**Five-axis delta picking robot for packing cells**

**Who needs it**
- Cell builders who pack food and small consumer goods. They buy from us, a specialist robot maker, through regional integrators.
- Goods arrive lying flat on a belt and must be set down turned and on edge. A three- or four-axis delta can't do that.
- The integrator's fitter, not our staff, looks after the robot.

**Performance**
- Payload 2 kg, gripper included; centre of mass up to 40 mm beyond the tool face.
- Working diameter 1200 mm over at least 150 mm of height.
- Acceleration up to 10 g with 2 kg, tool pointing down, in the middle 700 mm of the circle; less is accepted toward the rim.
- Turn ±180° and tilt ±90°, each at 800°/s or more.
- Repeatability ±0.1 mm at the tool face; angular play under 0.5°.

**Fit**
- Hangs from a flat cell frame by M16 bolts. At most 250 mm may stand above the frame's mounting face.
- Fixed part within a 1000 mm circle, so that robots can stand close along a belt.
- Mass up to 100 kg.
- Tool face ISO 9409-1-31.5-4-M5 with a G1/8 port.
- Separate cabinet with 230 V three-phase servo amplifiers and 24 V.

**Environment and duty**
- Halls at 5 to 35 °C, several shifts; wiped clean, not hosed.
- Nothing may flake, drip or break off above open goods.
- At least 3000 running hours between routine services.

**Safety and service**
- Nothing drops when power fails, and positions are kept.
- After a collision at speed, a fitter restores it with hand tools and no new drive parts.
- Zero can be found again without measuring equipment.

**Volume and supply**
- 100 a year.
- We have a general machine shop with sheet-metal work, welding, printing and assembly. Suppliers offer castings, forgings, mouldings, extrusions, gears, composites, coating and electronics.

**Design reasoning**

**What the brief asks in forces**

- 2 kg at 10 g is 200 N. The tool face lies 54 mm under the tilt axis, so the load acts 94 mm away: 200 × 0.094 = 18.8 N m on the wrist.
- At the rim a forearm leans sideways by asin(600/850) = 45°.
- Every gram on the platform costs acceleration. Mass in the base costs none, within 100 kg.

**1. Arms that reach the rim without folding flat**

The shoulders stand at radius 200, the upper arms are 330, the forearms 850 and the platform's balls at radius 80. The farthest point, 600 out and 815 down, is √(720² + 815²) = 1087 mm from a shoulder. Arm and forearm together give 1181. A 750 mm forearm would lean 53° at the rim and close the pair from 74 to 63 mm apart.

**2. Two wrist motors that don't ride along**

- *Motors on the platform:* each 400 W drive with gearbox weighs 2.8 kg. Two would add 5.6 kg to about 4.6 kg of platform and payload, with leads flexing above the goods.
- *Motors in the base, shafts to the platform:* chosen. Each shaft has two Cardan joints and a slide.

The work space asks for 590 to 1013 mm between joints and a bend of 48°. Buffers stop the slide at 583 and 1018.

A steel spline bar of 16 × 500 alone weighs 0.79 kg. Instead, two upper and two lower carbon rods, 12 × 8, stand crosswise at radius 16 and slide in acetal bushes. All four weigh 0.20 kg.

**3. Wrist torque and speed**

- Ratio 7 × 56/24 = 16.3. At 3000 rpm that is 1100°/s; tilt is held to 900°/s.
- The limit is 21 N m at the tool, hence 21 × 24/56 = 9 N m in a shaft.
- A Cardan needle bearing then takes 9000/(2 × 14 × cos 48.3°) = 483 N, or about 570 N with the slide's friction. Its catalogue static rating is about 2.6 kN.
- The spindle runs in one preloaded crossed roller bearing, 30 × 55 × 10. It sees 200 N × 137 mm = 27 N m and bears 175.
- Ground mitre gears turn the tilt shaft. A tongue in a close slot drives the stirrup; the idle side's tongue has 0.3 mm of play, so the two sides don't fight.

**4. Shoulders**

A 1 kW motor through 30:1 gives 600°/s and 250 N m peak. For 10 g upward with level arms, about 6.5 kg moves: 6.5 × 11 × 9.81/3 × 0.33 = 77 N m per shoulder. The rotor adds ½ × 0.95 × 0.024² × 30² = 0.25 kg m², or 73 N m at 297 rad/s². The reducer's clamp hub adds about 21 N m, and the arm at most 1.1 × 0.33² × 297 = 36 N m. That makes 207 of the 250.

The arm rides on the reducer's flange bearing, so it needs no bearing housing. Polyurethane sleeves on 16 mm pins stop it beyond its range. The estimated 10 kN at radius 44 is 440 N m, under the reducer's 500 N m emergency limit.

**5. Ball joints that swing 45° and let go**

Ordinary closed rod ends swing some 15° and don't release. I use 16 mm balls in open half cups, with a spring link near each end of a forearm pair. The links pull with about 250 N. The cup runs out in a 15° cone, so a forearm holds 250/tan 15° = 933 N without friction, but at the rim's 45° of skew only 250 × (cos 45°/tan 15° − sin 45°) = 483 N. Motion planning may use 920 at most, and must lower that limit as the pair skews. The cups are PTFE-filled phenolic laminate and run dry.

**6. A base that keeps three axes in one plane**

The plate is S235, 20 thick, tapped directly for the frame's M16 bolts. Aluminium of equal stiffness would be 20 × ∛3 = 29 mm thick and save mass that needn't be saved. The three bracket seats are milled in one set-up.

Each shoulder drive lies along its own axis in a pod. The pods fit a circle of 871 mm. The wrist drives stand on the plate and reach 197 mm above it; the hood is 208 high.

**7. Heat in a closed pod**

A shoulder drive sheds an estimated 140 W in picking. Bracket and plate carry off 1.4 W/K and a 60 mm fan 2.2 W/K: 140/3.6 = 39 K. The air slots are in the shell's floor.

**8. Leads, brakes and memory**

All leads from the cabinet arrive at six flange sockets of three sizes. The socket panel stands on the drive mount, and the hood lifts off past it. Every motor has a spring-applied brake. A cell behind a hood panel keeps the encoders' turn counts. The gripper's hose is the user's and is clipped along an arm.

**Making 100 a year**

- *Brackets, hubs, platform, gear case, stirrup:* milled 6061. Cast blanks would still need every seat machined.
- *Spindle and shaft hubs:* 7075, for small threads and seats under reversing load.
- *Yokes and crosses:* stainless 303, turned and milled.
- *Ball studs:* stainless 420, hardened and ground.
- *Spur gears:* 16MnCr5, hobbed, case-hardened and lapped in pairs.
- *Pod shells, 300 a year:* vacuum-formed ABS with 1° draft; rim and slots are routed and the screw holes drilled afterwards. An injection mould this large doesn't suit 300 shells.
- *Hood and guard:* 1.5 mm DC01, laser-cut, bent and rolled. Slots at the hood's foot take up the error in girth.
- *Bought:* motors, reducers, couplings, mitre gears, bearings, carbon tubes, fans and connectors.

**Order of assembly**

1. Press the dowels into the plate and the needle cups into the drive yokes; build the wrist drives on their mount and bolt it on.
2. Press the needle cups into the shafts' hubs, bond the shafts through each other's collars, and hang them.
3. Fit guard and lids, then the shoulder drives from below.
4. Bond, dowel and screw the arms; bolt them to the reducers.
5. Build the wrist from the spindle outward, close the gear case, and hang the platform on the shafts.
6. Bond the forearms on a two-pin jig, pin each pair to its links and spread it over the balls.
7. Fit leads, shells, socket panel and hood. Zero on gauge pins.

**Service**

Four shoulder screws free a shaft, two at each end joint. A worn slide bush comes out after one set screw and springs off its rod through its slit. Gear case and wrist housing have grease nipples.

**Check against the brief**

- *Payload 2 kg, mass centre 40 mm out:* met with the tool down, 18.8 of 21 N m before any preload against play. The rotate drive has to hold back the tilt torque as well; with the tool swung level its load could reach 18.8 × √2 = 27 N m. The controller therefore holds acceleration to 6 g whenever the tool is tilted: with the payload's weight that is 2 × 9.81 × (6 × √2 + 1) × 0.094 = 17.5 N m.
- *1200 mm over 150 mm:* met, 175 mm.
- *10 g:* missed. Upward with level arms the sum above allows it, but in the worst direction about 7 g is estimated. Where a peak of 250 N m reaches the reducer's output, it exceeds the 130 N m rating; repeated peaks need the supplier's consent, at 7 g too. Ask the buyer whether 7 g will do; if either says no, larger shoulder reducers, and for 10 g larger motors, must be worked out, with their mass and heat.
- *Turn and tilt:* ranges met; 1100 and 900°/s met singly. Turning also turns the tilt gear, so in one sense the two share 1100°/s: a turn at 800 leaves the tilt 300. The buyer must say whether both are needed at 800 at once; if so, a faster tilt drive must be worked out.
- *±0.1 mm:* missed across the tilt axis when the load reverses. An estimated 0.4° of play over 54 mm is 0.38 mm. With the tool level, 0.3° in turn gives 0.28 mm. Both plays must come well under 0.21°, which over 54 mm takes the whole 0.2 mm and leaves the arms none. Halving the play in gears and slide bushes, by their drawn clearances 0.18° and 0.09° of the tilt's 0.4°, would still leave 0.27°; both wrist drives must be preloaded against play, and whether the 2.2 N m that the payload leaves is enough for that must be checked. Elsewhere to be tested.
- *Play under 0.5°:* estimated at 0.3° in turn and 0.4° in tilt; to be tested.
- *250 mm above the frame:* met, 208.
- *1000 mm circle:* 871 as drawn; to be checked again with the slip clutches, which lengthen the pods.
- *100 kg:* 90 as drawn; whether the slip clutches and any larger drives stay within the other 10 must be checked.
- *Frame, port and supply:* met, by six M16 threads in the plate, a G1/8 thread through the tool face, and 230 V motors with 24 V brakes, fed from the separate cabinet.
- *Tool face:* met. The stirrup is 40 mm wide, which makes the pad 42 × 40 mm; at 36 the standard's 40 mm round would be cut off at two sides.
- *5 to 35 °C:* to be tested; at 35 °C a drive reaches about 74 °C in picking, and 93 °C at its rated load, where it sheds an estimated 210 W.
- *Wiped clean:* to be tested; the spring links and the shafts' collars have crevices.
- *Nothing falls on goods:* missed. Cups and slide bushes wear dry and the user's hose moves, which is to be tested; but the Cardan cups have no lip seals and can let grease drip. They must get lip seals. Ears that reach 2 mm farther out would strike the opposite yoke at 48°, so the yokes must grow longer with them and still pass the spring links.
- *3000 h:* to be tested; the Cardan grease is expected to last 4000.
- *Power failure:* met for the robot, by brakes and cell: all 6.5 kg on one level arm would ask 6.5 × 9.81 × 0.33/30 = 0.7 N m of its brake, and a holding brake for a 3.18 N m motor holds about that motor's torque; whether the gripper keeps its item is up to the user's gripper.
- *Collision:* missed; the cure is to be tested too. One forearm letting go at an estimated 1500 N puts 1500 × 0.33 = 495 N m on the reducer. A blow shared evenly by a pair could double that to 990, far over the reducer's 500. A slip clutch between each reducer and its hub, set between 250 and 500 N m, must cap this; it costs room, mass and a new zero after slipping. It must also carry the arm, which now rides on the reducer's flange bearing, and stop the robot when it slips. A slow push near the centre doesn't free the sockets; the amplifiers' following-error trip must act. The wrist is unguarded too: 21/0.094 = 223 N at the payload's mass centre already reaches its 21 N m. What a blow puts on its gears and shafts must be worked out, and a clutch or a breakaway tool mount added if they can't bear it.
- *Zero without measuring equipment:* met, by gauge-pin holes on every axis.

**What comes next**

1. Settle 10 g with the buyer, as the clutch's setting hangs on it.
2. Draw the cures for collision, goods and ±0.1 mm: the model that follows has none of them, and its release waits for these, for the open tests, for the buyer's answers and for the reducer supplier's consent.

design.py (build123d, millimetres) builds the pieces and their assembly, and ends with product, the parts list, where each made piece names the folder of its shop programs. Its other words: bodies: what moves as one, the first standing still; joins: how the copies of a body hold; joints: a tree, each at 0 in the pose drawn; loops: pins that close a linkage; couples: gears, screws, belts and cables; cables: drawn only; order: each copy with the way it comes from, and how far; show: about six seconds of the product at work; stands: false if it is held, hung or bolted down; mounted: what a wall, door or bench holds; carries: the load of its use; yearly: how many are made in a year; spec: the ratings, loads, sizes and flows of such a product; drives: what moves each axis; tools: tool points with their payload; tolerances: datums, sizes and fits that matter, by piece. Part 1 of 4:

FILE: design.py
"""Five-axis delta picking robot: 1200 mm working diameter, 2 kg payload."""
from collections import namedtuple
from math import acos, cos, degrees, hypot, pi, radians, sin, sqrt, tan

from build123d import *


# ---------------------------------------------------------------- skeleton
SHOULDER_R, UPPER_ARM, ELBOW_DROP = 200, 330, 32
FOREARM, BALL_SPAN, PLATFORM_R = 850, 105, 80
ARM_UP, ARM_DOWN = 45, 90  # the controller keeps the platform where the sliding shafts reach: all 1200 across from 640 to 815 below
PLATFORM_DROP = ELBOW_DROP + sqrt(FOREARM**2 - (SHOULDER_R + UPPER_ARM - PLATFORM_R) ** 2)
DRIVE_R, DRIVE_ANGLES = 65, (210, 90)  # upper Cardan joints of rotate and tilt, level with the shoulders
INPUT_R, INPUT_ANGLES, INPUT_Z = 40, (270, 30), 50  # lower Cardan joints, above the platform's balls
YOKE_ANGLES = (0, 90)
WRIST_ANGLE, TILT_Z = 22, -68

# ---------------------------------------------------------------- standard parts and fits
PITCH = {3: 0.5, 4: 0.7, 5: 0.8, 6: 1, 8: 1.25, 10: 1.5, 12: 1.75, 16: 2}
CLEAR = {3: 3.4, 4: 4.5, 5: 5.5, 6: 6.6, 8: 9, 10: 11}
KEY = {3: 2.5, 4: 3, 5: 4, 6: 5, 8: 6, 10: 8}
SMALL_KEY = {3: 2, 4: 2.5, 5: 3, 6: 4}
CAP_HEAD = {3: 5.5, 4: 7, 5: 8.5, 6: 10, 8: 13, 10: 16}
BUTTON_HEAD = {3: 5.7, 4: 7.6, 5: 9.5, 6: 10.5}
Bearing = namedtuple("Bearing", "bore outside width inner_shoulder outer_shoulder seat")
B6900, B6901, B6001 = Bearing(10, 22, 6, 13, 20, 21.99), Bearing(12, 24, 6, 15, 21.5, 23.99), Bearing(12, 28, 8, 15, 24.5, 27.99)  # sealed; seats N7, journals k5
CRB3010 = Bearing(30, 55, 10, 37, 48, 54.99)  # crossed rollers, sealed: bears a moment of 175 N m
LEAD, SLIP, GLUE, PRESS = 0.5, 0.04, 0.2, 0.02  # lead-in chamfer; play of a pilot; play of a bonded seat; grip on a pin
DOWEL_PLAY, DOWEL_FLOAT = 0.02, 1  # of a dowel across and along its slot, which takes up the error in two dowels' distance
Washer = namedtuple("Washer", "bore outside thickness")
LOCK = {4: Washer(4.3, 7, 0.5), 5: Washer(5.3, 9, 0.6), 10: Washer(10.5, 16, 1)}  # Schnorr S, under the heads of screws with a short grip

# ---------------------------------------------------------------- base plate (x along a shoulder's axis, y from it)
PLATE_Z, PLATE_T = 90, 20
POD_START, POD_END, POD_W, POD_R = -33, -369, 160, 70
LOBE_OUT, LOBE_X, PLATE_EDGE = -58, -198, -12
PLATE_X = -LOBE_X + (PLATE_EDGE - LOBE_OUT) * tan(pi / 6)  # the lobes' ends lie on a hexagon
PLATE_R, LOBE_R, NOTCH_R = 50, 10, 5
BRACKET_BOLTS = [(x, y) for x in (-48, -88) for y in (-45, 45)]
BRACKET_DOWELS, BRACKET_DOWEL_DEPTH = [(-68, y) for y in (-32, 32)], 13.5
LID_SCREWS = [(-135, -40), (-180, -36), (-213, 69)]
FRAME_BOLTS, EYE_BOLT = [(-150, 25), (-135, 70)], (-201, 90)
BOLT_SINK_D, BOLT_SINK = 18, 11
SEAT_DEPTH, SEAT_MARGIN, SEAT_R = 1.5, 2, 4  # the brackets' seats
LANTERN_HOLE, CABLE_HOLE, CABLE_HOLE_X = 84, 60, 45

# ---------------------------------------------------------------- pod
BRACKET_T, BRACKET_FOOT, FOOT_T, BRACKET_W, BRACKET_R = 25, 67, 20, 148, 42
SHELL_T, SHELL_FLOOR, SHELL_SWEEP, SHELL_R = 3, -76, 3300, 45
SHELL_DRAFT, SHELL_GAP = 1, 0.25
SHELL_SCREWS = [(-48, y) for y in (-18, 18)]
SHELL_HOLE, SHELL_SLEEVE_D, SHELL_SLEEVE_BORE, SHELL_FLANGE, SHELL_FLANGE_T, SHELL_THREAD_L = 7.5, 7, 5.3, 11, 2, 12
SHELL_BLOCK_L, SHELL_BLOCK_W, SHELL_BLOCK_H, SHELL_BLOCK_R = 20, 13, 12, 4
GROMMET_X, GROMMET_Z, GROMMET_D, GROMMET_SLOT, GROMMET_SLIT, SHELL_NOTCH = -108, 62, 26, 11, 0.3, 34
LID_T, LID_GAP, LID_EDGE = 19, 0.5, 2
COVER_SCREW_X, COVER_SCREW_INSET, COVER_SINK_D = (-276, -46), 9, 6.5
LID_SPIGOT, LID_SPIGOT_X, LID_POCKET_X, LID_RIM, LID_WALL, LID_SKIN, COVER_GRIP = 8, -124, -222, 16, 6, 3, 14
BUFFER_D, BUFFER_H, BUFFER_R, BUFFER_OVER = 32, 20, 44, 2
STOP_PIN, STOP_PIN_L, BUFFER_GRIP = 16, 40, 0.4  # an arm that coasts in at full speed brings 20 J: 10 kN on the pin, 440 N m on the reducer
ARM_GAUGE, ARM_GAUGE_DEPTH = 8, 16  # the hub's neck rests on a gauge pin in the bracket when the arm is at its zero
FAN_X, FAN_W, FAN_T, FAN_DUCT, FAN_HOLES, FAN_PILOT, FAN_GASKET = -103, 60, 15, 57, 50, 3.3, 1.5
AIR_SLOT, INLET_PITCH, INLET_SLOTS, OUTLET_X, OUTLET_PITCH, OUTLET_SLOTS, OUTLET_L = 6, 9, 5, -236, 13, 7, 54  # in the shell's floor

# ---------------------------------------------------------------- motors and reducers
Servo = namedtuple("Servo", "frame flange pilot circle screw shaft shaft_l rotor stator_l brake_l encoder_l plug")
ARM_SERVO = Servo(100, 10, 95, 115, 8, 19, 40, 48, 90, 38, 27, 24)
WRIST_SERVO = Servo(60, 8, 50, 70, 5, 14, 30, 28, 65, 30, 20, 16)
ARM_RATIO, WRIST_RATIO = 30, 7
REDUCER_PILOT, REDUCER_FLANGE, REDUCER_FLANGE_T, REDUCER_CIRCLE, REDUCER_BODY = 90, 118, 7, 109, 95
REDUCER_L, REDUCER_ADAPTER, REDUCER_NOSE = 88, 38, 24
OUTPUT_D, OUTPUT_CIRCLE, OUTPUT_L, OUTPUT_BORE = 63, 50, 30, 31.5
GEARBOX_L, GEARBOX_SHAFT, GEARBOX_SHAFT_L, GEARBOX_PILOT_L = 70, 14, 37, 5
Clamp = namedtuple("Clamp", "d screw offset seat")
ARM_CLAMP, WRIST_CLAMP, COUPLING_CLAMP = Clamp(46, 6, 15, 8), Clamp(36, 4, 11, 6), Clamp(39, 4, 12, 6)
COUPLING_L, COUPLING_HUB = 48, 15

# ---------------------------------------------------------------- guard and hood
SHEET = 1.5
GUARD_IN, GUARD_R, GUARD_H = 118, 45, 82
TAB_L, TAB_W, TAB_SCREW, TAB_RELIEF, SEAM = 100, 24, (40, -104), 2, 0.2
HOOD_R, HOOD_H, HOOD_ARC, HOOD_OFFSET, HOOD_TURN = 112, 208, 57, -7, -30
HOOD_BEND_R, HOOD_LAND = 3, 2
HOOD_FLAT = (HOOD_R - HOOD_BEND_R - SHEET) * sin(radians(HOOD_ARC)) + HOOD_LAND * cos(radians(HOOD_ARC)) + HOOD_BEND_R + SHEET
HOOD_SCREW_ANGLES, HOOD_SCREW_Y, HOOD_SCREW_Z = (-79, -63, -47), 19, 6
MOUNT_THREAD_L = 10
HOOD_SLOT = 7  # the screws' slots and the open notch at the rear take up the error in the rolled wall's girth
PANEL_W, PANEL_H, PANEL_T, PANEL_Z = 100, 145, 3, 120
STANDOFFS, FRONT_SCREWS = [(x, y) for x in (-18, 18) for y in (27, 55)], [(x, -18) for x in (-32, 0, 32)]
WINDOW_W, WINDOW_R, FRONT_WINDOW_H, REAR_NOTCH_H = 78, 4, 70, 186
VENTS, VENT_W, VENT_L = [(x, y) for x in (-33, -26, 26, 33) for y in (5, 46)], 3.5, 26
REAR_SCREWS, CLINCH_D = [(x, y) for x in (-45, 45) for y in (-66, 66)], 4.2
Connector = namedtuple("Connector", "shell flange screws pin_circles places")
ARM_SOCKET = Connector(23, 30, 24, [(11, 6)], [(21, -31), (0, 5), (-21, -31)])  # M23
WRIST_SOCKET = Connector(17, 26, 20, [(7, 6)], [(18, -70), (-18, -70)])  # M17
ENCODER_SOCKET = Connector(27, 33, 27, [(17, 16), (10, 10)], [(0, 46)])  # M27
SOCKET_FRONT, SOCKET_BACK = 16, 20
BOARD_W, BOARD_H, BOARD_T, BOARD_Y, STANDOFF_L = 70, 60, 1.6, 30, 10
MOUNT_T, MOUNT_PLAY, PANEL_FOOT = 12, 0.5, 0.5
MOUNT_BOLTS, MOUNT_DOWELS = [(35, -75), (35, 75), (-78, 0)], [(62, -50), (62, 50)]
EARTH_SCREWS, PANEL_EARTH, HOOD_EARTH = [(14, 88), (14, -88)], (0, -50), (-30, -35)
EARTH_WASHER, LUG_T, LUG_L, LUG_BARREL = 0.6, 0.8, 17, 4.5
ARM_CABLES, CABLE_PITCH, CABLE_TURNS = (8, 6), 9, (-92, -70, -15)  # power and encoder; where each pod's pair turns toward its grommet
LANTERN_D, LANTERN_BORE, LANTERN_FLANGE, LANTERN_FLANGE_T, LANTERN_NOSE = 50, 42, 80, 8, 30
LANTERN_DEPTH, LANTERN_L, LANTERN_WINDOW, WINDOW_CORNER, SPACER_L = 62, 82, (32, 46), 5.5, 3

# ---------------------------------------------------------------- upper arm
HUB_D, HUB_BACK, HUB_FRONT, HUB_NECK, HUB_NECK_L, HUB_L, HUB_BLEND = 82, -30, 34, 60, 50, 75, 12
HUB_POCKET, HUB_WEB = 64, 12
HUB_PIN, HUB_PIN_L, HUB_PIN_OUT, HUB_PIN_LAND = 6, 16, 6.5, 2  # the diamond pin that clocks the hub on its reducer
TUBE_D, TUBE_BORE, TUBE_SEAT, SLEEVE_D, SLEEVE_SCREW = 50, 46, 28, 58, 12
ELBOW_W, ELBOW_LOW, ELBOW_LUG, ELBOW_L = 55, 42, 20, 33
HUB_SCREW_ANGLES, ELBOW_SCREW_ANGLES = range(30, 360, 60), (0, 90, 180)
INSERT_BORE, INSERT_L = 35, 26
ARM_DOWEL, ARM_DOWEL_L, ARM_DOWEL_DEPTH, HUB_DOWEL_ANGLE, ELBOW_DOWEL_ANGLE = 4, 8, 8, 240, 270  # they clock hub and elbow on the tube from below
TUBE_START = HUB_L - TUBE_SEAT
TUBE_L = UPPER_ARM - (ELBOW_L - ELBOW_LUG / 2) + TUBE_SEAT - TUBE_START

# ---------------------------------------------------------------- ball joints and spring links
BALL_D, BALL_PLAY, STUD_NECK, STUD_BLEND, STUD_D, STUD_CONE, SET_SCREW_X = 16, 0.1, 8, 2, 14, 16, 15
STUD_SHANK, STUD_END, STUD_FILLET, STUD_SCREW_L, BALL_TIP = 12, 1, 0.5, 4, 7.7
ROD_D, ROD_BORE, SOCKET_D, SOCKET_L, PIVOT = 16, 12, 26, 55, 40
SPIGOT_L, CUP_D, CUP_DEPTH, CUP_R = 25, 19, 9.5, 4
CUP_RIM, CUP_RIM_T = 23, 1
CUP_RAMP = 15  # the link's spring holds 920 N along a forearm without friction; in a crash the ball rides out at about 1500 N
PIN_D, PIN_HEAD, PIN_HEAD_T, PIN_L, BUSH_D, BUSH_L, CLIP_D, CLIP_T = 4, 7, 2.5, 23.5, 6, 16.8, 3.2, 0.6
PIN_PLAY = 0.12  # the bush closes by 0.05 as it is pressed in
FORK_T, FORK_W, FORK_GAP, FORK_L, FORK_R = 2, 9, 17.2, 24, 4.5
BARREL_D, BARREL_L, CAP_D, CAP_L = 19, 37, 23, 17
BARREL_BORE, BARREL_END, BARREL_THREAD, BARREL_THREAD_L, CAP_END = 14.5, 6, 18, 7, 4  # the room behind the plunger takes up the forearms' bow and the cups' wear
PLUNGER_D, PLUNGER_HEAD, PLUNGER_HEAD_T = 7, 14, 3
SPRING_D, SPRING_WIRE, SPRING_COILS, SPRING_FREE, SPRING_L = 14, 2.2, 10, 57, 38  # 250 N once the forearms have bowed, 370 N as a socket passes its ball
LINK_HALF = BALL_SPAN / 2 - FORK_L
PLUNGER_L = 2 * LINK_HALF - BARREL_L - CAP_L + CAP_END + SPRING_L

# ---------------------------------------------------------------- sliding shafts
EAR_R, EAR_GAP, EAR_L, EAR_LEAD, EAR_EDGE, YOKE_D, YOKE_BASE, YOKE_NECK = 8, 20, 20, 0.3, 1, 35, 26, 20
YOKE_HEAD_D, YOKE_FLARE = 39, (10, 2)  # a yoke widens only round its bearings, so that it passes the spring links
CROSS_PIN, CROSS_RACE, CROSS_BEARING, CROSS_BEARING_L = 5, 8, 12, 8  # drawn cup HK0808 on a hardened inner ring, packed with NLGI 2 EP food grease
THRUST_D, THRUST_T, THRUST_PLAY, CROSS_FLOAT = 15, 0.5, 0.2, 0.1
CROSS_T, CROSS_CORNER, CROSS_PILOT, CROSS_THREAD_L = 10, 2, 2, 4
EAR_OUT, CROSS_W = EAR_GAP + 2 * CROSS_BEARING_L, EAR_GAP - 2 * THRUST_T - CROSS_FLOAT
EAR_BORE = CROSS_BEARING - 0.03  # R6, as the ears are thin-walled: the seat sizes the drawn cup and holds it
SLIDE_D, SLIDE_BORE, SLIDE_R = 12, 8, 16  # the two shafts pass each other by 4 where they lean most
BAR_W, BAR_LOW, BAR_TOP, BAR_BOSS, BAR_SEAT, BAR_BLEND = 16, 24, 35, 38, 12, 6
COLLAR_T, COLLAR_BOSS, COLLAR_LOBE, COLLAR_HOLE, SLIDE_BUSH, COLLAR_SCREW_Z = 12, 22, 21, 10, 15, 11
SLIDE_PLAY, BUSH_GROOVE, BUSH_GROOVE_W, BUSH_SLIT, BUSH_SCREW_L = 0.06, 14, 3.2, 1.5, 4
UPPER_REACH, LOWER_REACH = 540, 517  # the work space takes 590 to 1013 between the joints; the buffers meet at 583 and 1018
SHAFT_BUFFER_D, SHAFT_BUFFER_T = 18, 5
DRIVE_SHANK = 38

# ---------------------------------------------------------------- platform and wrist (z from the platform's balls)
PLATFORM_HUB, ARM_W, ARM_L, BLOCK_FROM, PLATFORM_LOW, PLATFORM_TOP, BLOCK_TOP = 45, 45, 90, 66, -6, 9, 10
PAD_FROM, PAD_LOW = 70, -10  # the wall under the studs
BOSS_D, BOSS_TOP, CEILING, END_FLOAT, SHAFT_ROOM = 32, 18, 2, 0.2, 0.5
CASE_HUB, CASE_W, CASE_L, CASE_EAR, CASE_EAR_T, CASE_LOW, CASE_BOSS = 42, 36, 57, 67, 5, -26, 72
CASE_FLOOR, CASE_LEDGE, WHEEL_ROOM, PINION_ROOM = -18, 2, 61, 29
CASE_SCREWS, CASE_DOWEL = [(x, -61) for x in (-11, 11)], (0, -61)
RETAINER_T, RETAINER_CIRCLE = 3, 64
MODULE, PINION_TEETH, WHEEL_TEETH, BACKLASH, WHEEL_W, PINION_W = 1, 24, 56, 0.02, 6, 6.5  # each pair is lapped together
PINION_L, PINION_RING, GEAR_HUB, GEAR_PIN, WHEEL_HUB_L, WHEEL_PIN_Z, WHEEL_CIRCLE, SPINDLE_BORE = 20, 14, 18, 4, 9, 9, 21.5, 13
MITRE_MODULE, MITRE_TEETH, MITRE_FACE, MITRE_BACK, MITRE_HUB, MITRE_BACKLASH = 2, 18, 8.5, 23, 24, 0.015  # 290 MPa in a tooth's root at 21 N m
KEY_W, KEY_L, KEYWAY, HUB_KEYWAY, SHIM_T = 4, 10, 2.5, 1.8, 0.5  # DIN 6885; the shims are picked to set the mitres' backlash and take up the tilt shaft's end play
CIRCLIP_GROOVE, CIRCLIP_GROOVE_W, CIRCLIP_T, CIRCLIP_BACK, CIRCLIP_LUG, CIRCLIP_EYE = 11.5, 1.1, 1, 1.8, 3.3, 1.7  # DIN 471 for a shaft of 12
SPINDLE_LOW = CASE_FLOOR - CASE_LEDGE - CRB3010.width
CASE_BOSS_LOW = SPINDLE_LOW + END_FLOAT  # the bearing's outer ring stands proud, so that the retainer clamps it
FLANGE_D, FLANGE_TOP, FLANGE_LOW = 76, SPINDLE_LOW - RETAINER_T - 1, TILT_Z + MITRE_BACK
HOUSING_L, HOUSING_W, HOUSING_LOW, HOUSING_CHAMFER, CAP_T, CAP_SCREWS = 52, 46, 23, 4, 4, 36
HOUSING_BORE, HOUSING_SCREWS, HOUSING_DOWEL, SPINDLE_PILOT = 40, [(x, y) for x in (-14, 14) for y in (-19, 19)], (21.5, 12), 2.5
CAP_SPIGOT = HOUSING_L / 2 - MITRE_BACK
NIPPLE_THREAD, CASE_NIPPLE_R, HOUSING_NIPPLE_Z = 6, 46, -14  # spur and mitre gears run in NLGI 1 EP food grease, behind joints with liquid sealant
WRIST_GAUGE, TILT_GAUGE_R = 3, 19  # at zero a gauge pin passes through the flange into the case, and through a cheek into its cap
CHEEK_SCREW_R, CHEEK_SCREW_ANGLE = 11.5, 40
DISC_D, DISC_T, TONGUE_W, TONGUE_H, SLOT_DEPTH, SLOT_CUTTER = 31, 5, 25, 2, 1.5, 25
IDLE_PLAY = 0.3  # the idle hub is centred by the tilt shaft and carries no torque, so its tongue lies free in its slot
STIRRUP_IN, CHEEK_T, CHEEK_W, CHEEK_L, FLOOR_L, FLOOR_TOP, FLOOR_T, PORT_D = 68, 5, 40, 31, 50, 44, 7, 9.73
TOOL_PAD, TOOL_PAD_T, TOOL_CIRCLE, TOOL_RECESS, TOOL_PIN = 42, 3, 31.5, 20, 5  # ISO 9409-1-31.5-4-M5
TOOL_Z = -(FLOOR_TOP + FLOOR_T + TOOL_PAD_T)
SHOULDER_Z = PLATFORM_DROP - TILT_Z - TOOL_Z

X, Y, Z = Vector(1, 0, 0), Vector(0, 1, 0), Vector(0, 0, 1)
UP, DOWN = (Align.CENTER, Align.CENTER, Align.MIN), (Align.CENTER, Align.CENTER, Align.MAX)
CUT, FLIP = Mode.SUBTRACT, Rot(180, 0, 0)
ArcTo = namedtuple("ArcTo", "r z radius")


# ---------------------------------------------------------------- helpers
def at(point, way, x=None):
    """A place whose z points along way."""
    return Location(Plane(Vector(point), x_dir=x, z_dir=way))


def polar(r, angle, z=0):
    return Vector(r * cos(radians(angle)), r * sin(radians(angle)), z)


def circle_of(d, count, start=0, z=0):
    return [Pos(polar(d / 2, start + 360 * k / count, z)) for k in range(count)]


def on(points, z, way=Z):
    return [at((x, y, z), way, X) for x, y in points]


def each(frames, places):
    return [frame * place for frame in frames for place in places]


def hole_and_slot(points, z):
    """The places for a pair of dowels: each has its x along the line between them."""
    first, second = (Vector(*point) for point in points)
    return [at(point + Z * z, Z, second - first) for point in (first, second)]


def outline(points):
    """Half section of a turned piece, clockwise: (r, z), (r, z, chamfer) or ArcTo(r, z, radius)."""
    path = []
    for before, point, after in zip(points[-1:] + points[:-1], points, points[1:] + points[:1]):
        if len(point) == 3 and not isinstance(point, ArcTo):
            corner = Vector(point[:2])
            path += [tuple(corner + (Vector(other[:2]) - corner).normalized() * point[2])[:2] for other in (before, after)]
        else:
            path.append(point)
    return list(zip(path, path[1:] + path[:1]))


def section(points):
    with BuildSketch(Plane.XZ) as sketch:
        with BuildLine():
            for a, b in outline(points):
                RadiusArc(a[:2], b[:2], b.radius) if isinstance(b, ArcTo) else Line(a[:2], b[:2])
        make_face()
    return sketch.sketch


def ring(bore, outside, length, lead=0.3):
    return [(bore / 2, length, lead), (outside / 2, length, lead), (outside / 2, 0, lead), (bore / 2, 0, lead)]


def hole(d, depth, above=0):
    with Locations((0, 0, above)):
        Cylinder(d / 2, depth + above, align=DOWN, mode=CUT)


def tapped(d, depth, above=0):
    """A blind thread, with the core hole two pitches deeper."""
    hole(d, depth, above)
    hole(d - PITCH[d], depth + 2 * PITCH[d])


def seat(d, depth, lead=LEAD):
    """A bore with a lead-in."""
    hole(d, depth)
    Cone(d / 2, d / 2 + lead, lead, align=DOWN, mode=CUT)


def dowel_slot(d, depth):
    """Holds a dowel across x only."""
    with BuildSketch(mode=Mode.PRIVATE) as sketch:
        SlotCenterToCenter(DOWEL_FLOAT, d + DOWEL_PLAY)
    add(extrude(sketch.sketch, -depth, mode=Mode.PRIVATE), mode=CUT)


def countersunk(d, depth):
    """Clearance for an ISO 10642 screw."""
    hole(CLEAR[d], depth)
    Cone(d / 2, 1.12 * d, 0.62 * d, align=DOWN, mode=CUT)


def hex_socket(across, top, depth):
    with BuildSketch(Plane.XY.offset(top)) as sketch:
        RegularPolygon(across / 2, 6, major_radius=False)
    extrude(sketch.sketch, -depth, mode=CUT)


def corners(sketch, points):
    return [min(sketch.vertices(), key=lambda v: hypot(v.X - p[0], v.Y - p[1])) for p in map(tuple, points)]


def flank(module, teeth, backlash):
    """(radius, half the tooth's angle) from root to tip of a 20 degree involute."""
    pitch_r = module * teeth / 2
    base_r, root_r, tip_r = pitch_r * cos(radians(20)), pitch_r - 1.25 * module, pitch_r + module
    involute = lambda r: tan(acos(min(base_r / r, 1))) - acos(min(base_r / r, 1))
    radii = (root_r, pitch_r - 0.6 * module, pitch_r, pitch_r + 0.5 * module, tip_r + 0.05)
    return [(r, degrees((pi * module / 2 - backlash) / (2 * pitch_r) + involute(pitch_r) - involute(r))) for r in radii]


def tooth_gap(teeth):
    """The space after the tooth that stands on +x."""
    side, step = flank(MODULE, teeth, BACKLASH), 360 / teeth
    near, far = [polar(r, half) for r, half in side], [polar(r, step - half) for r, half in side]
    with BuildSketch() as sketch:
        with BuildLine():
            for points in (near, far):
                ThreePointArc(*points[:3])
                ThreePointArc(*points[2:])
            Line(near[0], far[0])
            Polyline(near[-1], polar(side[-1][0] + MODULE, step / 2), far[-1])
        make_face()
    return sketch.sketch


# ---------------------------------------------------------------- hole patterns that two pieces share
THIRDS = [Rot(0, 0, 120 * k) for k in range(3)]
HALVES = [Rot(0, 0, 180 * k) for k in range(2)]
AXES = [third * Pos(0, -SHOULDER_R, 0) for third in THIRDS]
HOOD_PLACE = Rot(0, 0, HOOD_TURN) * Pos(HOOD_OFFSET, 0, 0)
DRIVE_PLACES = [Pos(polar(DRIVE_R, angle - HOOD_TURN)) for angle in DRIVE_ANGLES]
INPUT_PLACES = [Pos(polar(INPUT_R, angle)) for angle in INPUT_ANGLES]
GUARD_SCREWS = each(THIRDS, on([(side * TAB_SCREW[0], TAB_SCREW[1]) for side in (-1, 1)], 0, -Z))
SHELL_BLOCKS = [at((POD_END + COVER_SCREW_INSET, 0, PLATE_Z - LID_SPIGOT), Z, Y), Pos(COVER_SCREW_X[0], COVER_SCREW_INSET - POD_W / 2, PLATE_Z - LID_SPIGOT)]
COVER_SCREWS = [*SHELL_BLOCKS, Pos(COVER_SCREW_X[1], COVER_SCREW_INSET - POD_W / 2, PLATE_Z)]
REDUCER_PLACE = at((POD_START - BRACKET_T, 0, 0), X, Y)
REDUCER_SCREWS = circle_of(REDUCER_CIRCLE, 8, 22.5)
OUTPUT_DOWEL, *OUTPUT_SCREWS = circle_of(OUTPUT_CIRCLE, 8, 0, OUTPUT_L)
GEARBOX_SCREWS = circle_of(WRIST_SERVO.circle, 4, 45)
BUFFERS = [Rot(angle, 0, 0) * at((POD_START, -BUFFER_R, side * (HUB_NECK + BUFFER_D) / 2), X)
           for angle, side in ((-ARM_UP - BUFFER_OVER, 1), (ARM_DOWN + BUFFER_OVER, -1))]
ARM_GAUGE_HOLE = at((POD_START, -BUFFER_R, -(HUB_NECK + ARM_GAUGE) / 2), X)
FAN_PLACE = Pos(POD_START, 0, SHELL_FLOOR + SHELL_SWEEP) * Rot(0, degrees((POD_START - FAN_X) / SHELL_SWEEP), 0) * Pos(0, 0, -SHELL_SWEEP)
FAN_CORNERS = [(x * FAN_HOLES / 2, y * FAN_HOLES / 2) for x in (-1, 1) for y in (-1, 1)]
FAN_SCREWS = each([FAN_PLACE], on(FAN_CORNERS, (FAN_HOLES / 2) ** 2 / (2 * SHELL_SWEEP), -Z))
AIR_SLOTS = [*[(FAN_X + x, round(sqrt(FAN_DUCT**2 - 4 * x**2))) for x in (INLET_PITCH * (k - INLET_SLOTS // 2) for k in range(INLET_SLOTS))],
             *[(OUTLET_X - OUTLET_PITCH * k, OUTLET_L) for k in range(OUTLET_SLOTS)]]  # x and length of each
HOOD_SCREWS = [*each(HALVES, [at(polar(HOOD_R, angle, HOOD_SCREW_Z), polar(1, angle), Z) for angle in HOOD_SCREW_ANGLES]),
               *[at((HOOD_FLAT, side * HOOD_SCREW_Y, HOOD_SCREW_Z), X, Z) for side in (-1, 1)]]
PANEL_SCREWS = [at((SHEET - HOOD_FLAT, side * HOOD_SCREW_Y, HOOD_SCREW_Z), -X) for side in (-1, 1)]
MOUNT_THREADS = each(HOOD_SCREWS, [Pos(0, 0, -SHEET - MOUNT_PLAY)]) + each(PANEL_SCREWS, [Pos(0, 0, -PANEL_T)])
FLATS = each(HALVES, [at((HOOD_FLAT, 0, PANEL_Z), X, Y)])
FLAT_CUTS = [((0, BOARD_Y), FRONT_WINDOW_H, [(FRONT_SCREWS, CLINCH_D), ([HOOD_EARTH], 5)]), ((0, -PANEL_Z), 2 * REAR_NOTCH_H, [(REAR_SCREWS, CLEAR[3])])]
CABLE_HEADINGS = [((HOOD_PLACE * Pos(CABLE_HOLE_X, 0)).inverse() * third * Pos(GROMMET_X, turn)).position.normalized() for third, turn in zip(THIRDS, CABLE_TURNS)]
CABLE_DROPS = [[heading * CABLE_HOLE / 5 + Z.cross(heading) * side * CABLE_PITCH / 2 for side in (1, -1)] for heading in CABLE_HEADINGS]
CONNECTORS = (ARM_SOCKET, WRIST_SOCKET, ENCODER_SOCKET)
SOCKET_HOLES = {kind.shell: circle_of(kind.screws * sqrt(2), 4, 45) for kind in CONNECTORS}
SOCKET_SCREWS = [place for kind in CONNECTORS for place in each(on(kind.places, 0), SOCKET_HOLES[kind.shell])]
HUB_MOUTH = at((0, -HUB_L, 0), -Y, X)
ELBOW_MOUTH = at((0, ELBOW_L - ELBOW_LUG / 2, 0), Y, -X)
CHEEK_SCREWS = [circle_of(2 * CHEEK_SCREW_R, 2, angle) for angle in (CHEEK_SCREW_ANGLE, 180 - CHEEK_SCREW_ANGLE)]
CAP_HOLES = circle_of(CAP_SCREWS * sqrt(2), 4, 45)
TILT_ENDS = each(HALVES, [at((0, 0, 0), X, Y)])
WHEEL_SCREWS = [place for k, place in enumerate(circle_of(WHEEL_CIRCLE, 6)) if k % 3]
WHEEL_DOWELS = circle_of(WHEEL_CIRCLE, 2)
CASE_DOWELS = each(THIRDS[:2], [Pos(*CASE_DOWEL)])
CASE_HOLE, CASE_SLOT = hole_and_slot([tuple(place.position) for place in CASE_DOWELS], PLATFORM_LOW)
MOUNT_HOLE, MOUNT_SLOT = hole_and_slot(MOUNT_DOWELS, MOUNT_T)
RETAINER_SCREWS, ROTATE_GAUGE = circle_of(RETAINER_CIRCLE, 6), (0, RETAINER_CIRCLE / 2)
CASE_NIPPLE, HOUSING_NIPPLE = THIRDS[2] * at((0, -CASE_NIPPLE_R, CASE_LOW), -Z), at((0, HOUSING_W / 2, HOUSING_NIPPLE_Z), Y)


def radial(angles, d, z):
    return [at(polar(d / 2, angle, z), polar(1, angle)) for angle in angles]


HUB_DOWEL, ELBOW_DOWEL = each([HUB_MOUTH], radial([HUB_DOWEL_ANGLE], SLEEVE_D, -ARM_DOWEL_DEPTH)) + each([ELBOW_MOUTH], radial([ELBOW_DOWEL_ANGLE], SLEEVE_D, -ARM_DOWEL_DEPTH))


# ---------------------------------------------------------------- base
def plate_outline():
    points = [(LOBE_X, LOBE_OUT), (POD_START, LOBE_OUT), (POD_START, PLATE_EDGE), (PLATE_X, PLATE_EDGE)]
    spots = [[(axis * Pos(*p)).position for axis in AXES] for p in points]
    with BuildSketch() as sketch:
        Polygon(*[spot[k] for k in range(3) for spot in spots], align=None)
        for spot, radius in zip(spots, (LOBE_R, NOTCH_R, NOTCH_R, PLATE_R)):
            fillet(corners(sketch, spot), radius)
    return sketch.sketch


def make_base_plate():
    """The brackets' three seats are milled in one set-up: they keep the shoulder axes in one plane."""
    with BuildPart() as part:
        extrude(plate_outline(), PLATE_T)
        with BuildSketch():
            with Locations(each(AXES, [Pos(POD_START - BRACKET_FOOT / 2, 0)])):
                RectangleRounded(BRACKET_FOOT + 2 * SEAT_MARGIN, BRACKET_W + 2 * SEAT_MARGIN, SEAT_R)
        extrude(amount=SEAT_DEPTH, mode=CUT)
        with Locations(each(AXES, on(BRACKET_BOLTS, PLATE_T))):
            hole(CLEAR[10], PLATE_T)
            hole(BOLT_SINK_D, BOLT_SINK)
        for points, d in ((BRACKET_DOWELS, 8 - PRESS), (LID_SCREWS, 6), (FRAME_BOLTS, 16), ([EYE_BOLT], 12)):  # M16 to the cell's frame
            with Locations(each(AXES, on(points, PLATE_T))):
                hole(d, PLATE_T)
        with Locations(GUARD_SCREWS):
            tapped(5, 11)
        top = HOOD_PLACE * Pos(0, 0, PLATE_T)
        for places, d in ((DRIVE_PLACES, LANTERN_HOLE), ([Pos(CABLE_HOLE_X, 0)], CABLE_HOLE), (on(MOUNT_BOLTS, 0), 8), (on(MOUNT_DOWELS, 0), 6 - PRESS)):
            with Locations(each([top], places)):
                hole(d, PLATE_T)
        with Locations(each([top], on(EARTH_SCREWS, 0))):
            tapped(5, 14)
    return part.part


BRACKET_LOW, BRACKET_TOP = SHELL_FLOOR + SHELL_T + SHELL_GAP, PLATE_Z + SEAT_DEPTH
BRACKET_HOLE, BRACKET_SLOT = hole_and_slot(BRACKET_DOWELS, BRACKET_TOP)


def make_bracket():
    """Carries a reducer under the plate and closes the pod's inner end."""
    with BuildPart() as part:
        with BuildSketch(Plane.YZ.offset(POD_START)) as upright:
            with Locations((0, PLATE_Z)):
                Rectangle(BRACKET_W, PLATE_Z - BRACKET_LOW, align=(Align.CENTER, Align.MAX))
            fillet(upright.vertices().group_by(Axis.Y)[0], BRACKET_R)
        extrude(amount=-BRACKET_T)
        with Locations((POD_START, 0, PLATE_Z)):
            Box(BRACKET_FOOT, BRACKET_W, FOOT_T, align=(Align.MAX, Align.CENTER, Align.MAX))
        with Locations((POD_START, LOBE_OUT, PLATE_Z)):
            Box(BRACKET_FOOT, BRACKET_W / 2 - LOBE_OUT, SEAT_DEPTH, align=(Align.MAX, Align.MIN, Align.MIN))
        with Locations(REDUCER_PLACE * Rot(180, 0, 0)):
            seat(REDUCER_PILOT, BRACKET_T, 1)
        with Locations(each([REDUCER_PLACE * Pos(0, 0, BRACKET_T)], REDUCER_SCREWS)):
            hole(CLEAR[5], BRACKET_T)
            hole(10, 6)
        with Locations(BUFFERS):
            seat(STOP_PIN - PRESS, STOP_PIN_L - BUFFER_H + 1)
        with Locations(ARM_GAUGE_HOLE):
            seat(ARM_GAUGE, ARM_GAUGE_DEPTH)
        with Locations(on(BRACKET_BOLTS[:2], BRACKET_TOP)):
            tapped(10, FOOT_T + SEAT_DEPTH)
        with Locations(on(BRACKET_BOLTS[2:], BRACKET_TOP)):
            hole(10, FOOT_T + SEAT_DEPTH)
        with Locations(BRACKET_HOLE):
            hole(8, BRACKET_DOWEL_DEPTH)
        with Locations(BRACKET_SLOT):
            dowel_slot(8, BRACKET_DOWEL_DEPTH)
        with Locations(on(SHELL_SCREWS, BRACKET_LOW, -Z)):
            tapped(5, SHELL_THREAD_L)
        with Locations(COVER_SCREWS[-1]):
            tapped(3, 8)
    return part.part


def pod_outline(inset=0, start=POD_START):
    with BuildSketch() as sketch:
        with Locations((start, 0)):
            Rectangle(start - POD_END - inset, POD_W - 2 * inset, align=(Align.MAX, Align.CENTER))
        fillet(sketch.vertices().group_by(Axis.X)[0], POD_R - inset)
    return sketch.sketch


def pod_body(inset, start=POD_START):
    """The pod's skin, or the room inside it: drafted walls and a floor that sweeps up."""
    with BuildPart() as part:
        extrude(Pos(0, 0, PLATE_Z) * pod_outline(inset, start + 10), PLATE_Z - SHELL_FLOOR + 10, dir=-Z, taper=SHELL_DRAFT)
        with Locations(at((POD_START, 0, SHELL_FLOOR + SHELL_SWEEP), Y, X)):
            Cylinder(SHELL_SWEEP - inset, 2 * POD_W, mode=Mode.INTERSECT)
        fillet([edge for edge in part.faces().sort_by(Axis.Z)[0].edges() if edge.center().X < start], SHELL_R - inset)
        split(bisect_by=Plane.YZ.offset(start), keep=Keep.BOTTOM)
    return part.part


def make_pod_shell():
    with BuildPart() as part:
        add(pod_body(0))
        add(pod_body(SHELL_T, POD_START + 1), mode=CUT)
        split(bisect_by=Plane.XY.offset(PLATE_Z - SHELL_GAP), keep=Keep.BOTTOM)
        extrude(Pos(0, 0, PLATE_Z) * pod_outline(SHELL_T), -LID_SPIGOT - 1, mode=CUT)  # the rim is routed to size for the lid's spigot
        with BuildSketch(Plane.XZ.offset(-POD_W / 2)):
            with Locations((GROMMET_X, PLATE_Z)):
                SlotCenterToCenter(2 * (PLATE_Z - GROMMET_Z), SHELL_NOTCH, rotation=90)
        extrude(amount=3 * SHELL_T, mode=CUT)
        with BuildSketch(*[Plane(place * Pos(0, 0, -SHELL_BLOCK_H)) for place in SHELL_BLOCKS]):
            RectangleRounded(SHELL_BLOCK_L + GLUE, SHELL_BLOCK_W + GLUE, SHELL_BLOCK_R)
        extrude(amount=SHELL_BLOCK_H + LID_SPIGOT, mode=CUT)
        with Locations(on(SHELL_SCREWS, SHELL_FLOOR, -Z)):
            hole(SHELL_HOLE, 2 * SHELL_T, 1)
        with Locations(FAN_SCREWS):
            hole(CLEAR[4], 2 * SHELL_T, 1)
        with BuildSketch(Plane.XY.offset(SHELL_FLOOR)):
            for x, length in AIR_SLOTS:
                with Locations((x, 0)):
                    SlotOverall(length, AIR_SLOT, rotation=90)
        extrude(amount=SHELL_R / 2, mode=CUT)
    return part.part


def make_shell_block():
    """Bonded into a seat in the shell's wall, it takes a screw from the lid."""
    with BuildPart() as part:
        with BuildSketch():
            RectangleRounded(SHELL_BLOCK_L, SHELL_BLOCK_W, SHELL_BLOCK_R)
        extrude(amount=-SHELL_BLOCK_H)
        hole(3, SHELL_BLOCK_H)
    return part.part


SHELL_SLEEVE = [(SHELL_SLEEVE_BORE / 2, SHELL_T + SHELL_GAP), (SHELL_SLEEVE_D / 2, SHELL_T + SHELL_GAP, 0.2), (SHELL_SLEEVE_D / 2, 0), (SHELL_FLANGE / 2, 0),
                (SHELL_FLANGE / 2, -SHELL_FLANGE_T, LEAD), (SHELL_SLEEVE_BORE / 2, -SHELL_FLANGE_T)]


def make_shell_sleeve():
    """Its screw draws it against the bracket; the shell only rests on its flange, so that no plastic is clamped."""
    return turned(SHELL_SLEEVE)


def beyond_lobe(gap):
    """What lies more than gap outside the slanted end of the plate's lobe, and outside its long side."""
    corner = Vector(LOBE_X - gap * tan(pi / 6), LOBE_OUT - gap)
    far = corner + polar(2 * POD_W, 120)
    with BuildSketch() as sketch:
        Polygon(far, (2 * POD_END, far.Y), (2 * POD_END, -POD_W), (0, -POD_W), (0, corner.Y), corner, align=None)
        fillet(corners(sketch, [corner]), LOBE_R + gap)
    return sketch.sketch


def make_pod_lid():
    """Fills the pod's outline round the plate's lobe; its spigot reaches under the plate and locates the shell."""
    with BuildPart() as part:
        extrude(Pos(0, 0, PLATE_Z) * pod_outline(), LID_T)
        fillet([edge for edge in part.edges().group_by(Axis.Z)[-1] if edge.center().X < POD_START - 1], LID_EDGE)
        extrude(beyond_lobe(LID_GAP), PLATE_Z + 2 * LID_T, dir=Z, mode=Mode.INTERSECT)
        extrude(Pos(0, 0, PLATE_Z) * pod_outline(SHELL_T + LID_GAP, LID_SPIGOT_X), -LID_SPIGOT)
        with BuildSketch(Plane.XY.offset(PLATE_Z - LID_SPIGOT)) as pocket:
            add(pod_outline(LID_RIM, LID_POCKET_X))
            add(beyond_lobe(LID_WALL), mode=Mode.INTERSECT)
            fillet(pocket.vertices().sort_by(Axis.X)[-3:], 11)
        extrude(amount=LID_SPIGOT + LID_T - LID_SKIN, mode=CUT)
        with Locations(on(LID_SCREWS, PLATE_Z)):
            hole(CLEAR[6], LID_SPIGOT)
        with Locations(each(COVER_SCREWS, [Pos(0, 0, COVER_GRIP)])):
            hole(CLEAR[3], COVER_GRIP)
            hole(COVER_SINK_D, 0, LID_T)
    return part.part


GUARD_HALF = (GUARD_IN - GUARD_R) * sqrt(3)
GROMMETS = each(THIRDS, [at((GROMMET_X, -GUARD_IN, GROMMET_Z - PLATE_Z), -Y, Z)])


def make_guard():
    """One strip, rolled to a triangle, with a tab on each side; the origin is on the plate's underside."""
    with BuildPart() as part:
        with BuildSketch() as wall:
            RegularPolygon(GUARD_IN, 3, major_radius=False, rotation=90)
            fillet(wall.vertices(), GUARD_R)
            offset(amount=-SHEET, mode=CUT)
        extrude(amount=-GUARD_H)
        with Locations(each(THIRDS, [Pos(0, -GUARD_IN, 0)])):
            Box(TAB_L + 2 * TAB_RELIEF, 4 * SHEET, 2 * SHEET, align=DOWN, mode=CUT)
            with Locations([(side * (TAB_L + TAB_RELIEF) / 2, 0) for side in (-1, 1)]):
                Box(TAB_RELIEF, 4 * SHEET, 3 * SHEET, align=DOWN, mode=CUT)
        for third in THIRDS:
            with BuildSketch(Plane(third * at((-TAB_L / 2, 0, 0), X, Y))):
                with Locations((2 * SHEET - GUARD_IN, -2 * SHEET)):
                    Circle(2 * SHEET)
                    Circle(SHEET, mode=CUT)
                    Rectangle(2 * SHEET, 2 * SHEET, align=(Align.MAX, Align.MIN), mode=Mode.INTERSECT)
                with Locations((2 * SHEET - GUARD_IN, 0)):
                    Rectangle(TAB_W - 2 * SHEET, SHEET, align=(Align.MIN, Align.MAX))
            extrude(amount=TAB_L)
        with Locations(GUARD_SCREWS):
            hole(CLEAR[6], 1, 2 * SHEET)
        with Locations(GROMMETS):
            hole(GROMMET_D, 2 * SHEET)
            Box(GUARD_H, GROMMET_SLOT, 2 * SHEET, align=(Align.MIN, Align.CENTER, Align.MAX), mode=CUT)  # finished leads are laid in from the edge
        with Locations(THIRDS[2] * Pos(SEAM_X, -GUARD_IN, 0)):
            Box(SEAM, 4 * SHEET, GUARD_H, align=DOWN, mode=CUT)
    return part.part


SEAM_X = -75  # the guard's butt weld lies behind a pod


def hood_outline(inset=0):
    """A barrel with two flats: each arc runs through a short land and a bend into the flat."""
    way, bend_r = polar(1, 90 - HOOD_ARC), HOOD_BEND_R + SHEET
    arc_end = way * (HOOD_R - inset)
    land_end = arc_end + polar(HOOD_LAND, -HOOD_ARC)
    flat_end = land_end + (X - way) * (bend_r - inset)
    with BuildSketch() as sketch:
        with BuildLine():
            RadiusArc((0, HOOD_R - inset), arc_end, HOOD_R - inset)
            Line(arc_end, land_end)
            RadiusArc(land_end, flat_end, bend_r - inset)
            Line(flat_end, (flat_end.X, 0))
            mirror(about=Plane.XZ)
            mirror(about=Plane.YZ)
        make_face()
    return sketch.sketch


def make_hood_wall():
    with BuildPart() as part:
        extrude(hood_outline(), HOOD_H - SHEET, dir=Z)
        extrude(hood_outline(SHEET), HOOD_H, dir=Z, mode=CUT)
        for flat, (middle, height, holes) in zip(FLATS, FLAT_CUTS):
            with BuildSketch(Plane(flat)):
                with Locations(middle):
                    RectangleRounded(WINDOW_W, height, WINDOW_R)
                for points, d in holes:
                    with Locations(points):
                        Circle(d / 2)
            extrude(amount=-SHEET, mode=CUT)
        with BuildSketch(*map(Plane, HOOD_SCREWS)):
            SlotOverall(HOOD_SLOT, CLEAR[4], rotation=90)
        extrude(amount=-2 * SHEET, mode=CUT)
        with Locations((-HOOD_FLAT, 0, 0)):
            Box(4 * SHEET, SEAM, HOOD_H, align=UP, mode=CUT)  # butt weld
    return part.part


def make_hood_top():
    with BuildPart() as part:
        extrude(hood_outline(), SHEET, dir=Z)
    return part.part


def panel(holes, height=PANEL_H):
    with BuildPart() as part:
        with BuildSketch():
            with Locations((0, (PANEL_H - height) / 2)):
                RectangleRounded(PANEL_W, height, 2)
            for places, d in holes:
                with Locations(places):
                    Circle(d / 2, mode=CUT)
        extrude(amount=PANEL_T)
    return part.part


def make_battery_panel():
    """Comes off from outside, with the board and its cell."""
    with BuildPart() as part:
        add(panel([(STANDOFFS, CLINCH_D)]))
        with Locations(on(FRONT_SCREWS, PANEL_T)):
            countersunk(3, PANEL_T)
    return part.part


def make_socket_panel():
    """Stands on the drive mount, behind the notch in the hood's rear flat: the hood lifts off past its sockets."""
    feet = [(side * HOOD_SCREW_Y, HOOD_SCREW_Z - PANEL_Z) for side in (-1, 1)]
    holes = [(SOCKET_SCREWS, CLEAR[3]), (REAR_SCREWS, CLINCH_D), (feet, CLEAR[4]), ([PANEL_EARTH], 5)]
    with BuildPart() as part:
        add(panel([(kind.places, kind.shell + 0.5) for kind in CONNECTORS] + holes, PANEL_Z + PANEL_H / 2 - PANEL_FOOT))
        with BuildSketch():
            with Locations(VENTS):
                SlotOverall(VENT_L, VENT_W, rotation=90)
        extrude(amount=PANEL_T, mode=CUT)
    return part.part


BOARD_HOLES = [(x, y - BOARD_Y) for x, y in STANDOFFS]
BOARD_PLUG, CELL_AT, CELL_PEG = (0, 21), (-26, -19), 2.64
CELL_PEGS = [(CELL_AT[0] + x, CELL_AT[1] + y) for x, y in ((2.75, 6), (49.23, -6))]  # of a Keystone 2460 holder


def make_battery_board():
    """Holds the cell that keeps the five encoders' turn counts."""
    with BuildPart() as part:
        with BuildSketch():
            Rectangle(BOARD_W, BOARD_H)
            with Locations(BOARD_HOLES):
                Circle(3.2 / 2, mode=CUT)
            with Locations(CELL_PEGS):
                Circle(CELL_PEG / 2, mode=CUT)
        extrude(amount=BOARD_T)
    return part.part

def make_drive_mount():
    with BuildPart() as part:
        extrude(hood_outline(SHEET + MOUNT_PLAY), MOUNT_T, dir=Z)
        split(bisect_by=Plane.YZ.offset(SHEET + PANEL_T - HOOD_FLAT), keep=Keep.TOP)
        with Locations(each(DRIVE_PLACES, [Pos(0, 0, MOUNT_T)])):
            seat(WRIST_SERVO.pilot, MOUNT_T)
            with Locations(GEARBOX_SCREWS):
                hole(CLEAR[5], MOUNT_T)
        for points, d in (([(CABLE_HOLE_X, 0)], CABLE_HOLE), (MOUNT_BOLTS, CLEAR[8]), (EARTH_SCREWS, CLEAR[5])):
            with Locations(on(points, MOUNT_T)):
                hole(d, MOUNT_T)
        with Locations(MOUNT_HOLE):
            hole(6, MOUNT_T)
        with Locations(MOUNT_SLOT):
            dowel_slot(6, MOUNT_T)
        with Locations(MOUNT_THREADS):
            tapped(4, MOUNT_THREAD_L, 1)
    return part.part


LANTERN = [(LANTERN_BORE / 2, 4, LEAD), ((WRIST_SERVO.pilot - SLIP) / 2, 4, LEAD), ((WRIST_SERVO.pilot - SLIP) / 2, 0),
           (LANTERN_FLANGE / 2, 0, LEAD), (LANTERN_FLANGE / 2, -LANTERN_FLANGE_T, LEAD), (LANTERN_D / 2, -LANTERN_FLANGE_T),
           (LANTERN_D / 2, -LANTERN_DEPTH - 3), (LANTERN_NOSE / 2, -LANTERN_DEPTH - 13), (LANTERN_NOSE / 2, -LANTERN_L, LEAD),
           (B6900.seat / 2, -LANTERN_L, LEAD), (B6900.seat / 2, B6900.width - LANTERN_L), (B6900.outer_shoulder / 2, B6900.width - LANTERN_L),
           (B6900.outer_shoulder / 2, -LANTERN_DEPTH - B6900.width), (B6900.seat / 2, -LANTERN_DEPTH - B6900.width),
           (B6900.seat / 2, -LANTERN_DEPTH, LEAD), (LANTERN_BORE / 2, -LANTERN_DEPTH)]
LANTERN_WINDOW_Z = SPACER_L + COUPLING_L / 2 - LANTERN_DEPTH


def make_lantern():
    """Carries a drive yoke under its gearbox; the coupling is tightened through the window."""
    with BuildPart() as part:
        revolve(section(LANTERN), Axis.Z)
        with Locations(GEARBOX_SCREWS):
            hole(CLEAR[5], LANTERN_FLANGE_T)
        with BuildSketch(Plane.YZ):
            with Locations((0, LANTERN_WINDOW_Z)):
                RectangleRounded(*LANTERN_WINDOW, WINDOW_CORNER)
        extrude(amount=LANTERN_D, mode=CUT)
    return part.part


def turned(points):
    with BuildPart() as part:
        revolve(section(points), Axis.Z)
    return part.part


SPACER = ring(B6900.bore + 0.1, B6900.inner_shoulder, SPACER_L, 0.2)


def make_spacer():
    return turned(SPACER)


# ---------------------------------------------------------------- upper arm
HUB_WEB_X = POD_START - BRACKET_T + OUTPUT_L + HUB_WEB


def make_shoulder_hub():
    with BuildPart() as part:
        with BuildSketch(Plane.YZ.offset(HUB_BACK)) as side:
            Circle(HUB_D / 2)
            Rectangle(HUB_NECK_L, HUB_NECK, align=(Align.MAX, Align.CENTER))
            fillet(side.vertices().group_by(Axis.X)[1], HUB_BLEND)
        extrude(amount=HUB_FRONT - HUB_BACK)
        with Locations(HUB_MOUTH):
            Cylinder(SLEEVE_D / 2, HUB_L - HUB_NECK_L, align=DOWN)
            seat(TUBE_D + GLUE, TUBE_SEAT)
            with Locations(radial(HUB_SCREW_ANGLES, SLEEVE_D, -SLEEVE_SCREW)):
                hole(CLEAR[4], 6)
        with Locations(HUB_DOWEL):
            hole(ARM_DOWEL - PRESS, 6)
        with Locations(at((HUB_BACK, 0, 0), -X)):
            seat(OUTPUT_D, HUB_WEB_X - HUB_WEB - HUB_BACK)
        with Locations(at((HUB_FRONT, 0, 0), X)):
            seat(HUB_POCKET, HUB_FRONT - HUB_WEB_X)
        for places, d in ((OUTPUT_SCREWS, CLEAR[6]), ([OUTPUT_DOWEL], HUB_PIN - PRESS)):
            with Locations(each([REDUCER_PLACE * Pos(0, 0, HUB_WEB)], places)):
                hole(d, HUB_WEB)
    return part.part


ELBOW_STUD_SEATS = [at((side * ELBOW_W / 2, 0, -ELBOW_DROP), X * side) for side in (-1, 1)]
ELBOW_SET_SCREWS = [at((side * SET_SCREW_X, -ELBOW_LUG / 2, -ELBOW_DROP), -Y) for side in (-1, 1)]


def make_elbow_head():
    with BuildPart() as part:
        with BuildSketch(Plane.XZ.offset(ELBOW_LUG / 2)):
            Circle(SLEEVE_D / 2)
        extrude(amount=-ELBOW_L)
        Box(ELBOW_W, ELBOW_LUG, ELBOW_LOW, align=DOWN)
        with Locations(ELBOW_MOUTH):
            seat(TUBE_D + GLUE, TUBE_SEAT)
            with Locations(radial(ELBOW_SCREW_ANGLES, SLEEVE_D, -SLEEVE_SCREW)):
                hole(CLEAR[4], 6)
        with Locations(ELBOW_DOWEL):
            hole(ARM_DOWEL - PRESS, 6)
        with Locations(ELBOW_STUD_SEATS):
            seat(STUD_SHANK, ELBOW_W / 2)
        with Locations(ELBOW_SET_SCREWS):
            hole(4, ELBOW_LUG / 2)
    return part.part


INSERT = ring(INSERT_BORE, TUBE_BORE - GLUE, INSERT_L, LEAD)


def tube_insert(angles):
    """Backs the carbon tube where the radial screws pass."""
    with BuildPart() as part:
        revolve(section(INSERT), Axis.Z)
        with Locations(radial(angles, TUBE_BORE, TUBE_SEAT - SLEEVE_SCREW)):
            hole(4, 8)
    return part.part


def make_hub_insert():
    return tube_insert(HUB_SCREW_ANGLES)


def make_elbow_insert():
    return tube_insert(ELBOW_SCREW_ANGLES)


# ---------------------------------------------------------------- ball joints and spring links
def stud_profile(seat_width, grinding=0):
    """From the ball's centre; the plain shank is pressed in to the middle of its seat, and a set screw locks it."""
    ball_r, neck_r, shank_r = (BALL_D - BALL_PLAY) / 2 + grinding, STUD_NECK / 2, (STUD_SHANK + PRESS) / 2 + grinding
    shoulder, end = (seat_width - BALL_SPAN) / 2, STUD_END - BALL_SPAN / 2
    blend_z = -sqrt((ball_r + STUD_BLEND) ** 2 - (neck_r + STUD_BLEND) ** 2)
    share = ball_r / (ball_r + STUD_BLEND)
    return [(0, BALL_TIP), (sqrt(ball_r**2 - BALL_TIP**2), BALL_TIP), ArcTo(ball_r, 0, ball_r), ArcTo((neck_r + STUD_BLEND) * share, blend_z * share, ball_r),
            ArcTo(neck_r, blend_z, -STUD_BLEND), (neck_r, -9.5), (STUD_D / 2, -STUD_CONE), (STUD_D / 2, shoulder),
            (shank_r + STUD_FILLET, shoulder), ArcTo(shank_r, shoulder - STUD_FILLET, -STUD_FILLET), (shank_r, end, LEAD), (0, end)]


def make_elbow_stud():
    return turned(stud_profile(ELBOW_W))


def make_platform_stud():
    return turned(stud_profile(ARM_W))


SOCKET = [(0, SOCKET_D / 2), ArcTo(SOCKET_D / 2, 0, SOCKET_D / 2), ArcTo(ROD_D / 2, -sqrt(SOCKET_D**2 - ROD_D**2) / 2, SOCKET_D / 2),
          (ROD_D / 2, -SOCKET_L), ((ROD_BORE - GLUE) / 2, -SOCKET_L), ((ROD_BORE - GLUE) / 2, -SOCKET_L - SPIGOT_L, LEAD),
          (0, -SOCKET_L - SPIGOT_L)]


def make_ball_socket():
    """Opens toward -x. Both sockets of a forearm are bonded on a two-pin jig, whose pins pass through the pivot holes and set length and twist."""
    with BuildPart() as part:
        revolve(section(SOCKET), Axis.Z)
        with BuildSketch(Plane.XZ):
            Polygon((CUP_RIM_T, SOCKET_D), (-SOCKET_D, SOCKET_D), (-SOCKET_D, -1.5 * SOCKET_D - CUP_RIM_T), (CUP_RIM_T, -SOCKET_D / 2), align=None)
        extrude(amount=SOCKET_D, both=True, mode=CUT)
        pocket = section([(0, CUP_DEPTH), (CUP_D / 2 - CUP_R, CUP_DEPTH), ArcTo(CUP_D / 2, CUP_DEPTH - CUP_R, CUP_R), (CUP_D / 2, 0), (0, 0)])
        revolve(Rot(0, 90, 0) * pocket, Axis.X, mode=CUT)
        with Locations(at((0, ROD_D / 2, -PIVOT), Y)):
            hole(BUSH_D, ROD_D)
    return part.part


CUP_BLANK = [(0, CUP_DEPTH), (CUP_D / 2 + 0.04, CUP_DEPTH, 3), (CUP_D / 2 + 0.04, CUP_RIM_T), (CUP_RIM / 2, CUP_RIM_T), (CUP_RIM / 2, 0), (0, 0)]


CUP_HOLLOW = [(0, BALL_D / 2), ArcTo(BALL_D / 2 * cos(radians(CUP_RAMP)), BALL_D / 2 * sin(radians(CUP_RAMP)), BALL_D / 2),
              (BALL_D / 2 / cos(radians(CUP_RAMP)), 0), (0, 0)]


def make_ball_cup():
    """Of a PTFE-filled bearing laminate. The sphere runs out in a tangent cone: the ball bears 2 inside the lip, and rides out on the cone in a crash."""
    with BuildPart() as part:
        revolve(section(CUP_BLANK), Axis.Z)
        revolve(section(CUP_HOLLOW), Axis.Z, mode=CUT)
    return part.part


PIVOT_BUSH = [(PIN_D / 2, BUSH_L), (BUSH_D / 2 + 0.03, BUSH_L, 0.3), (BUSH_D / 2 + 0.03, 0), (PIN_D / 2, 0)]
PIN_R, PIN_GROOVE = (PIN_D - PIN_PLAY) / 2, -(FORK_GAP + 2 * FORK_T + 0.1)
PIVOT_PIN = [(0, PIN_HEAD_T), (PIN_HEAD / 2, PIN_HEAD_T, 0.8), (PIN_HEAD / 2, 0), (PIN_R, 0), (PIN_R, PIN_GROOVE),
             (CLIP_D / 2, PIN_GROOVE), (CLIP_D / 2, PIN_GROOVE - CLIP_T - 0.05), (PIN_R, PIN_GROOVE - CLIP_T - 0.05),
             (PIN_R, -PIN_L, 0.3), (0, -PIN_L)]


def make_pivot_bush():
    return turned(PIVOT_BUSH)


def make_pivot_pin():
    return turned(PIVOT_PIN)
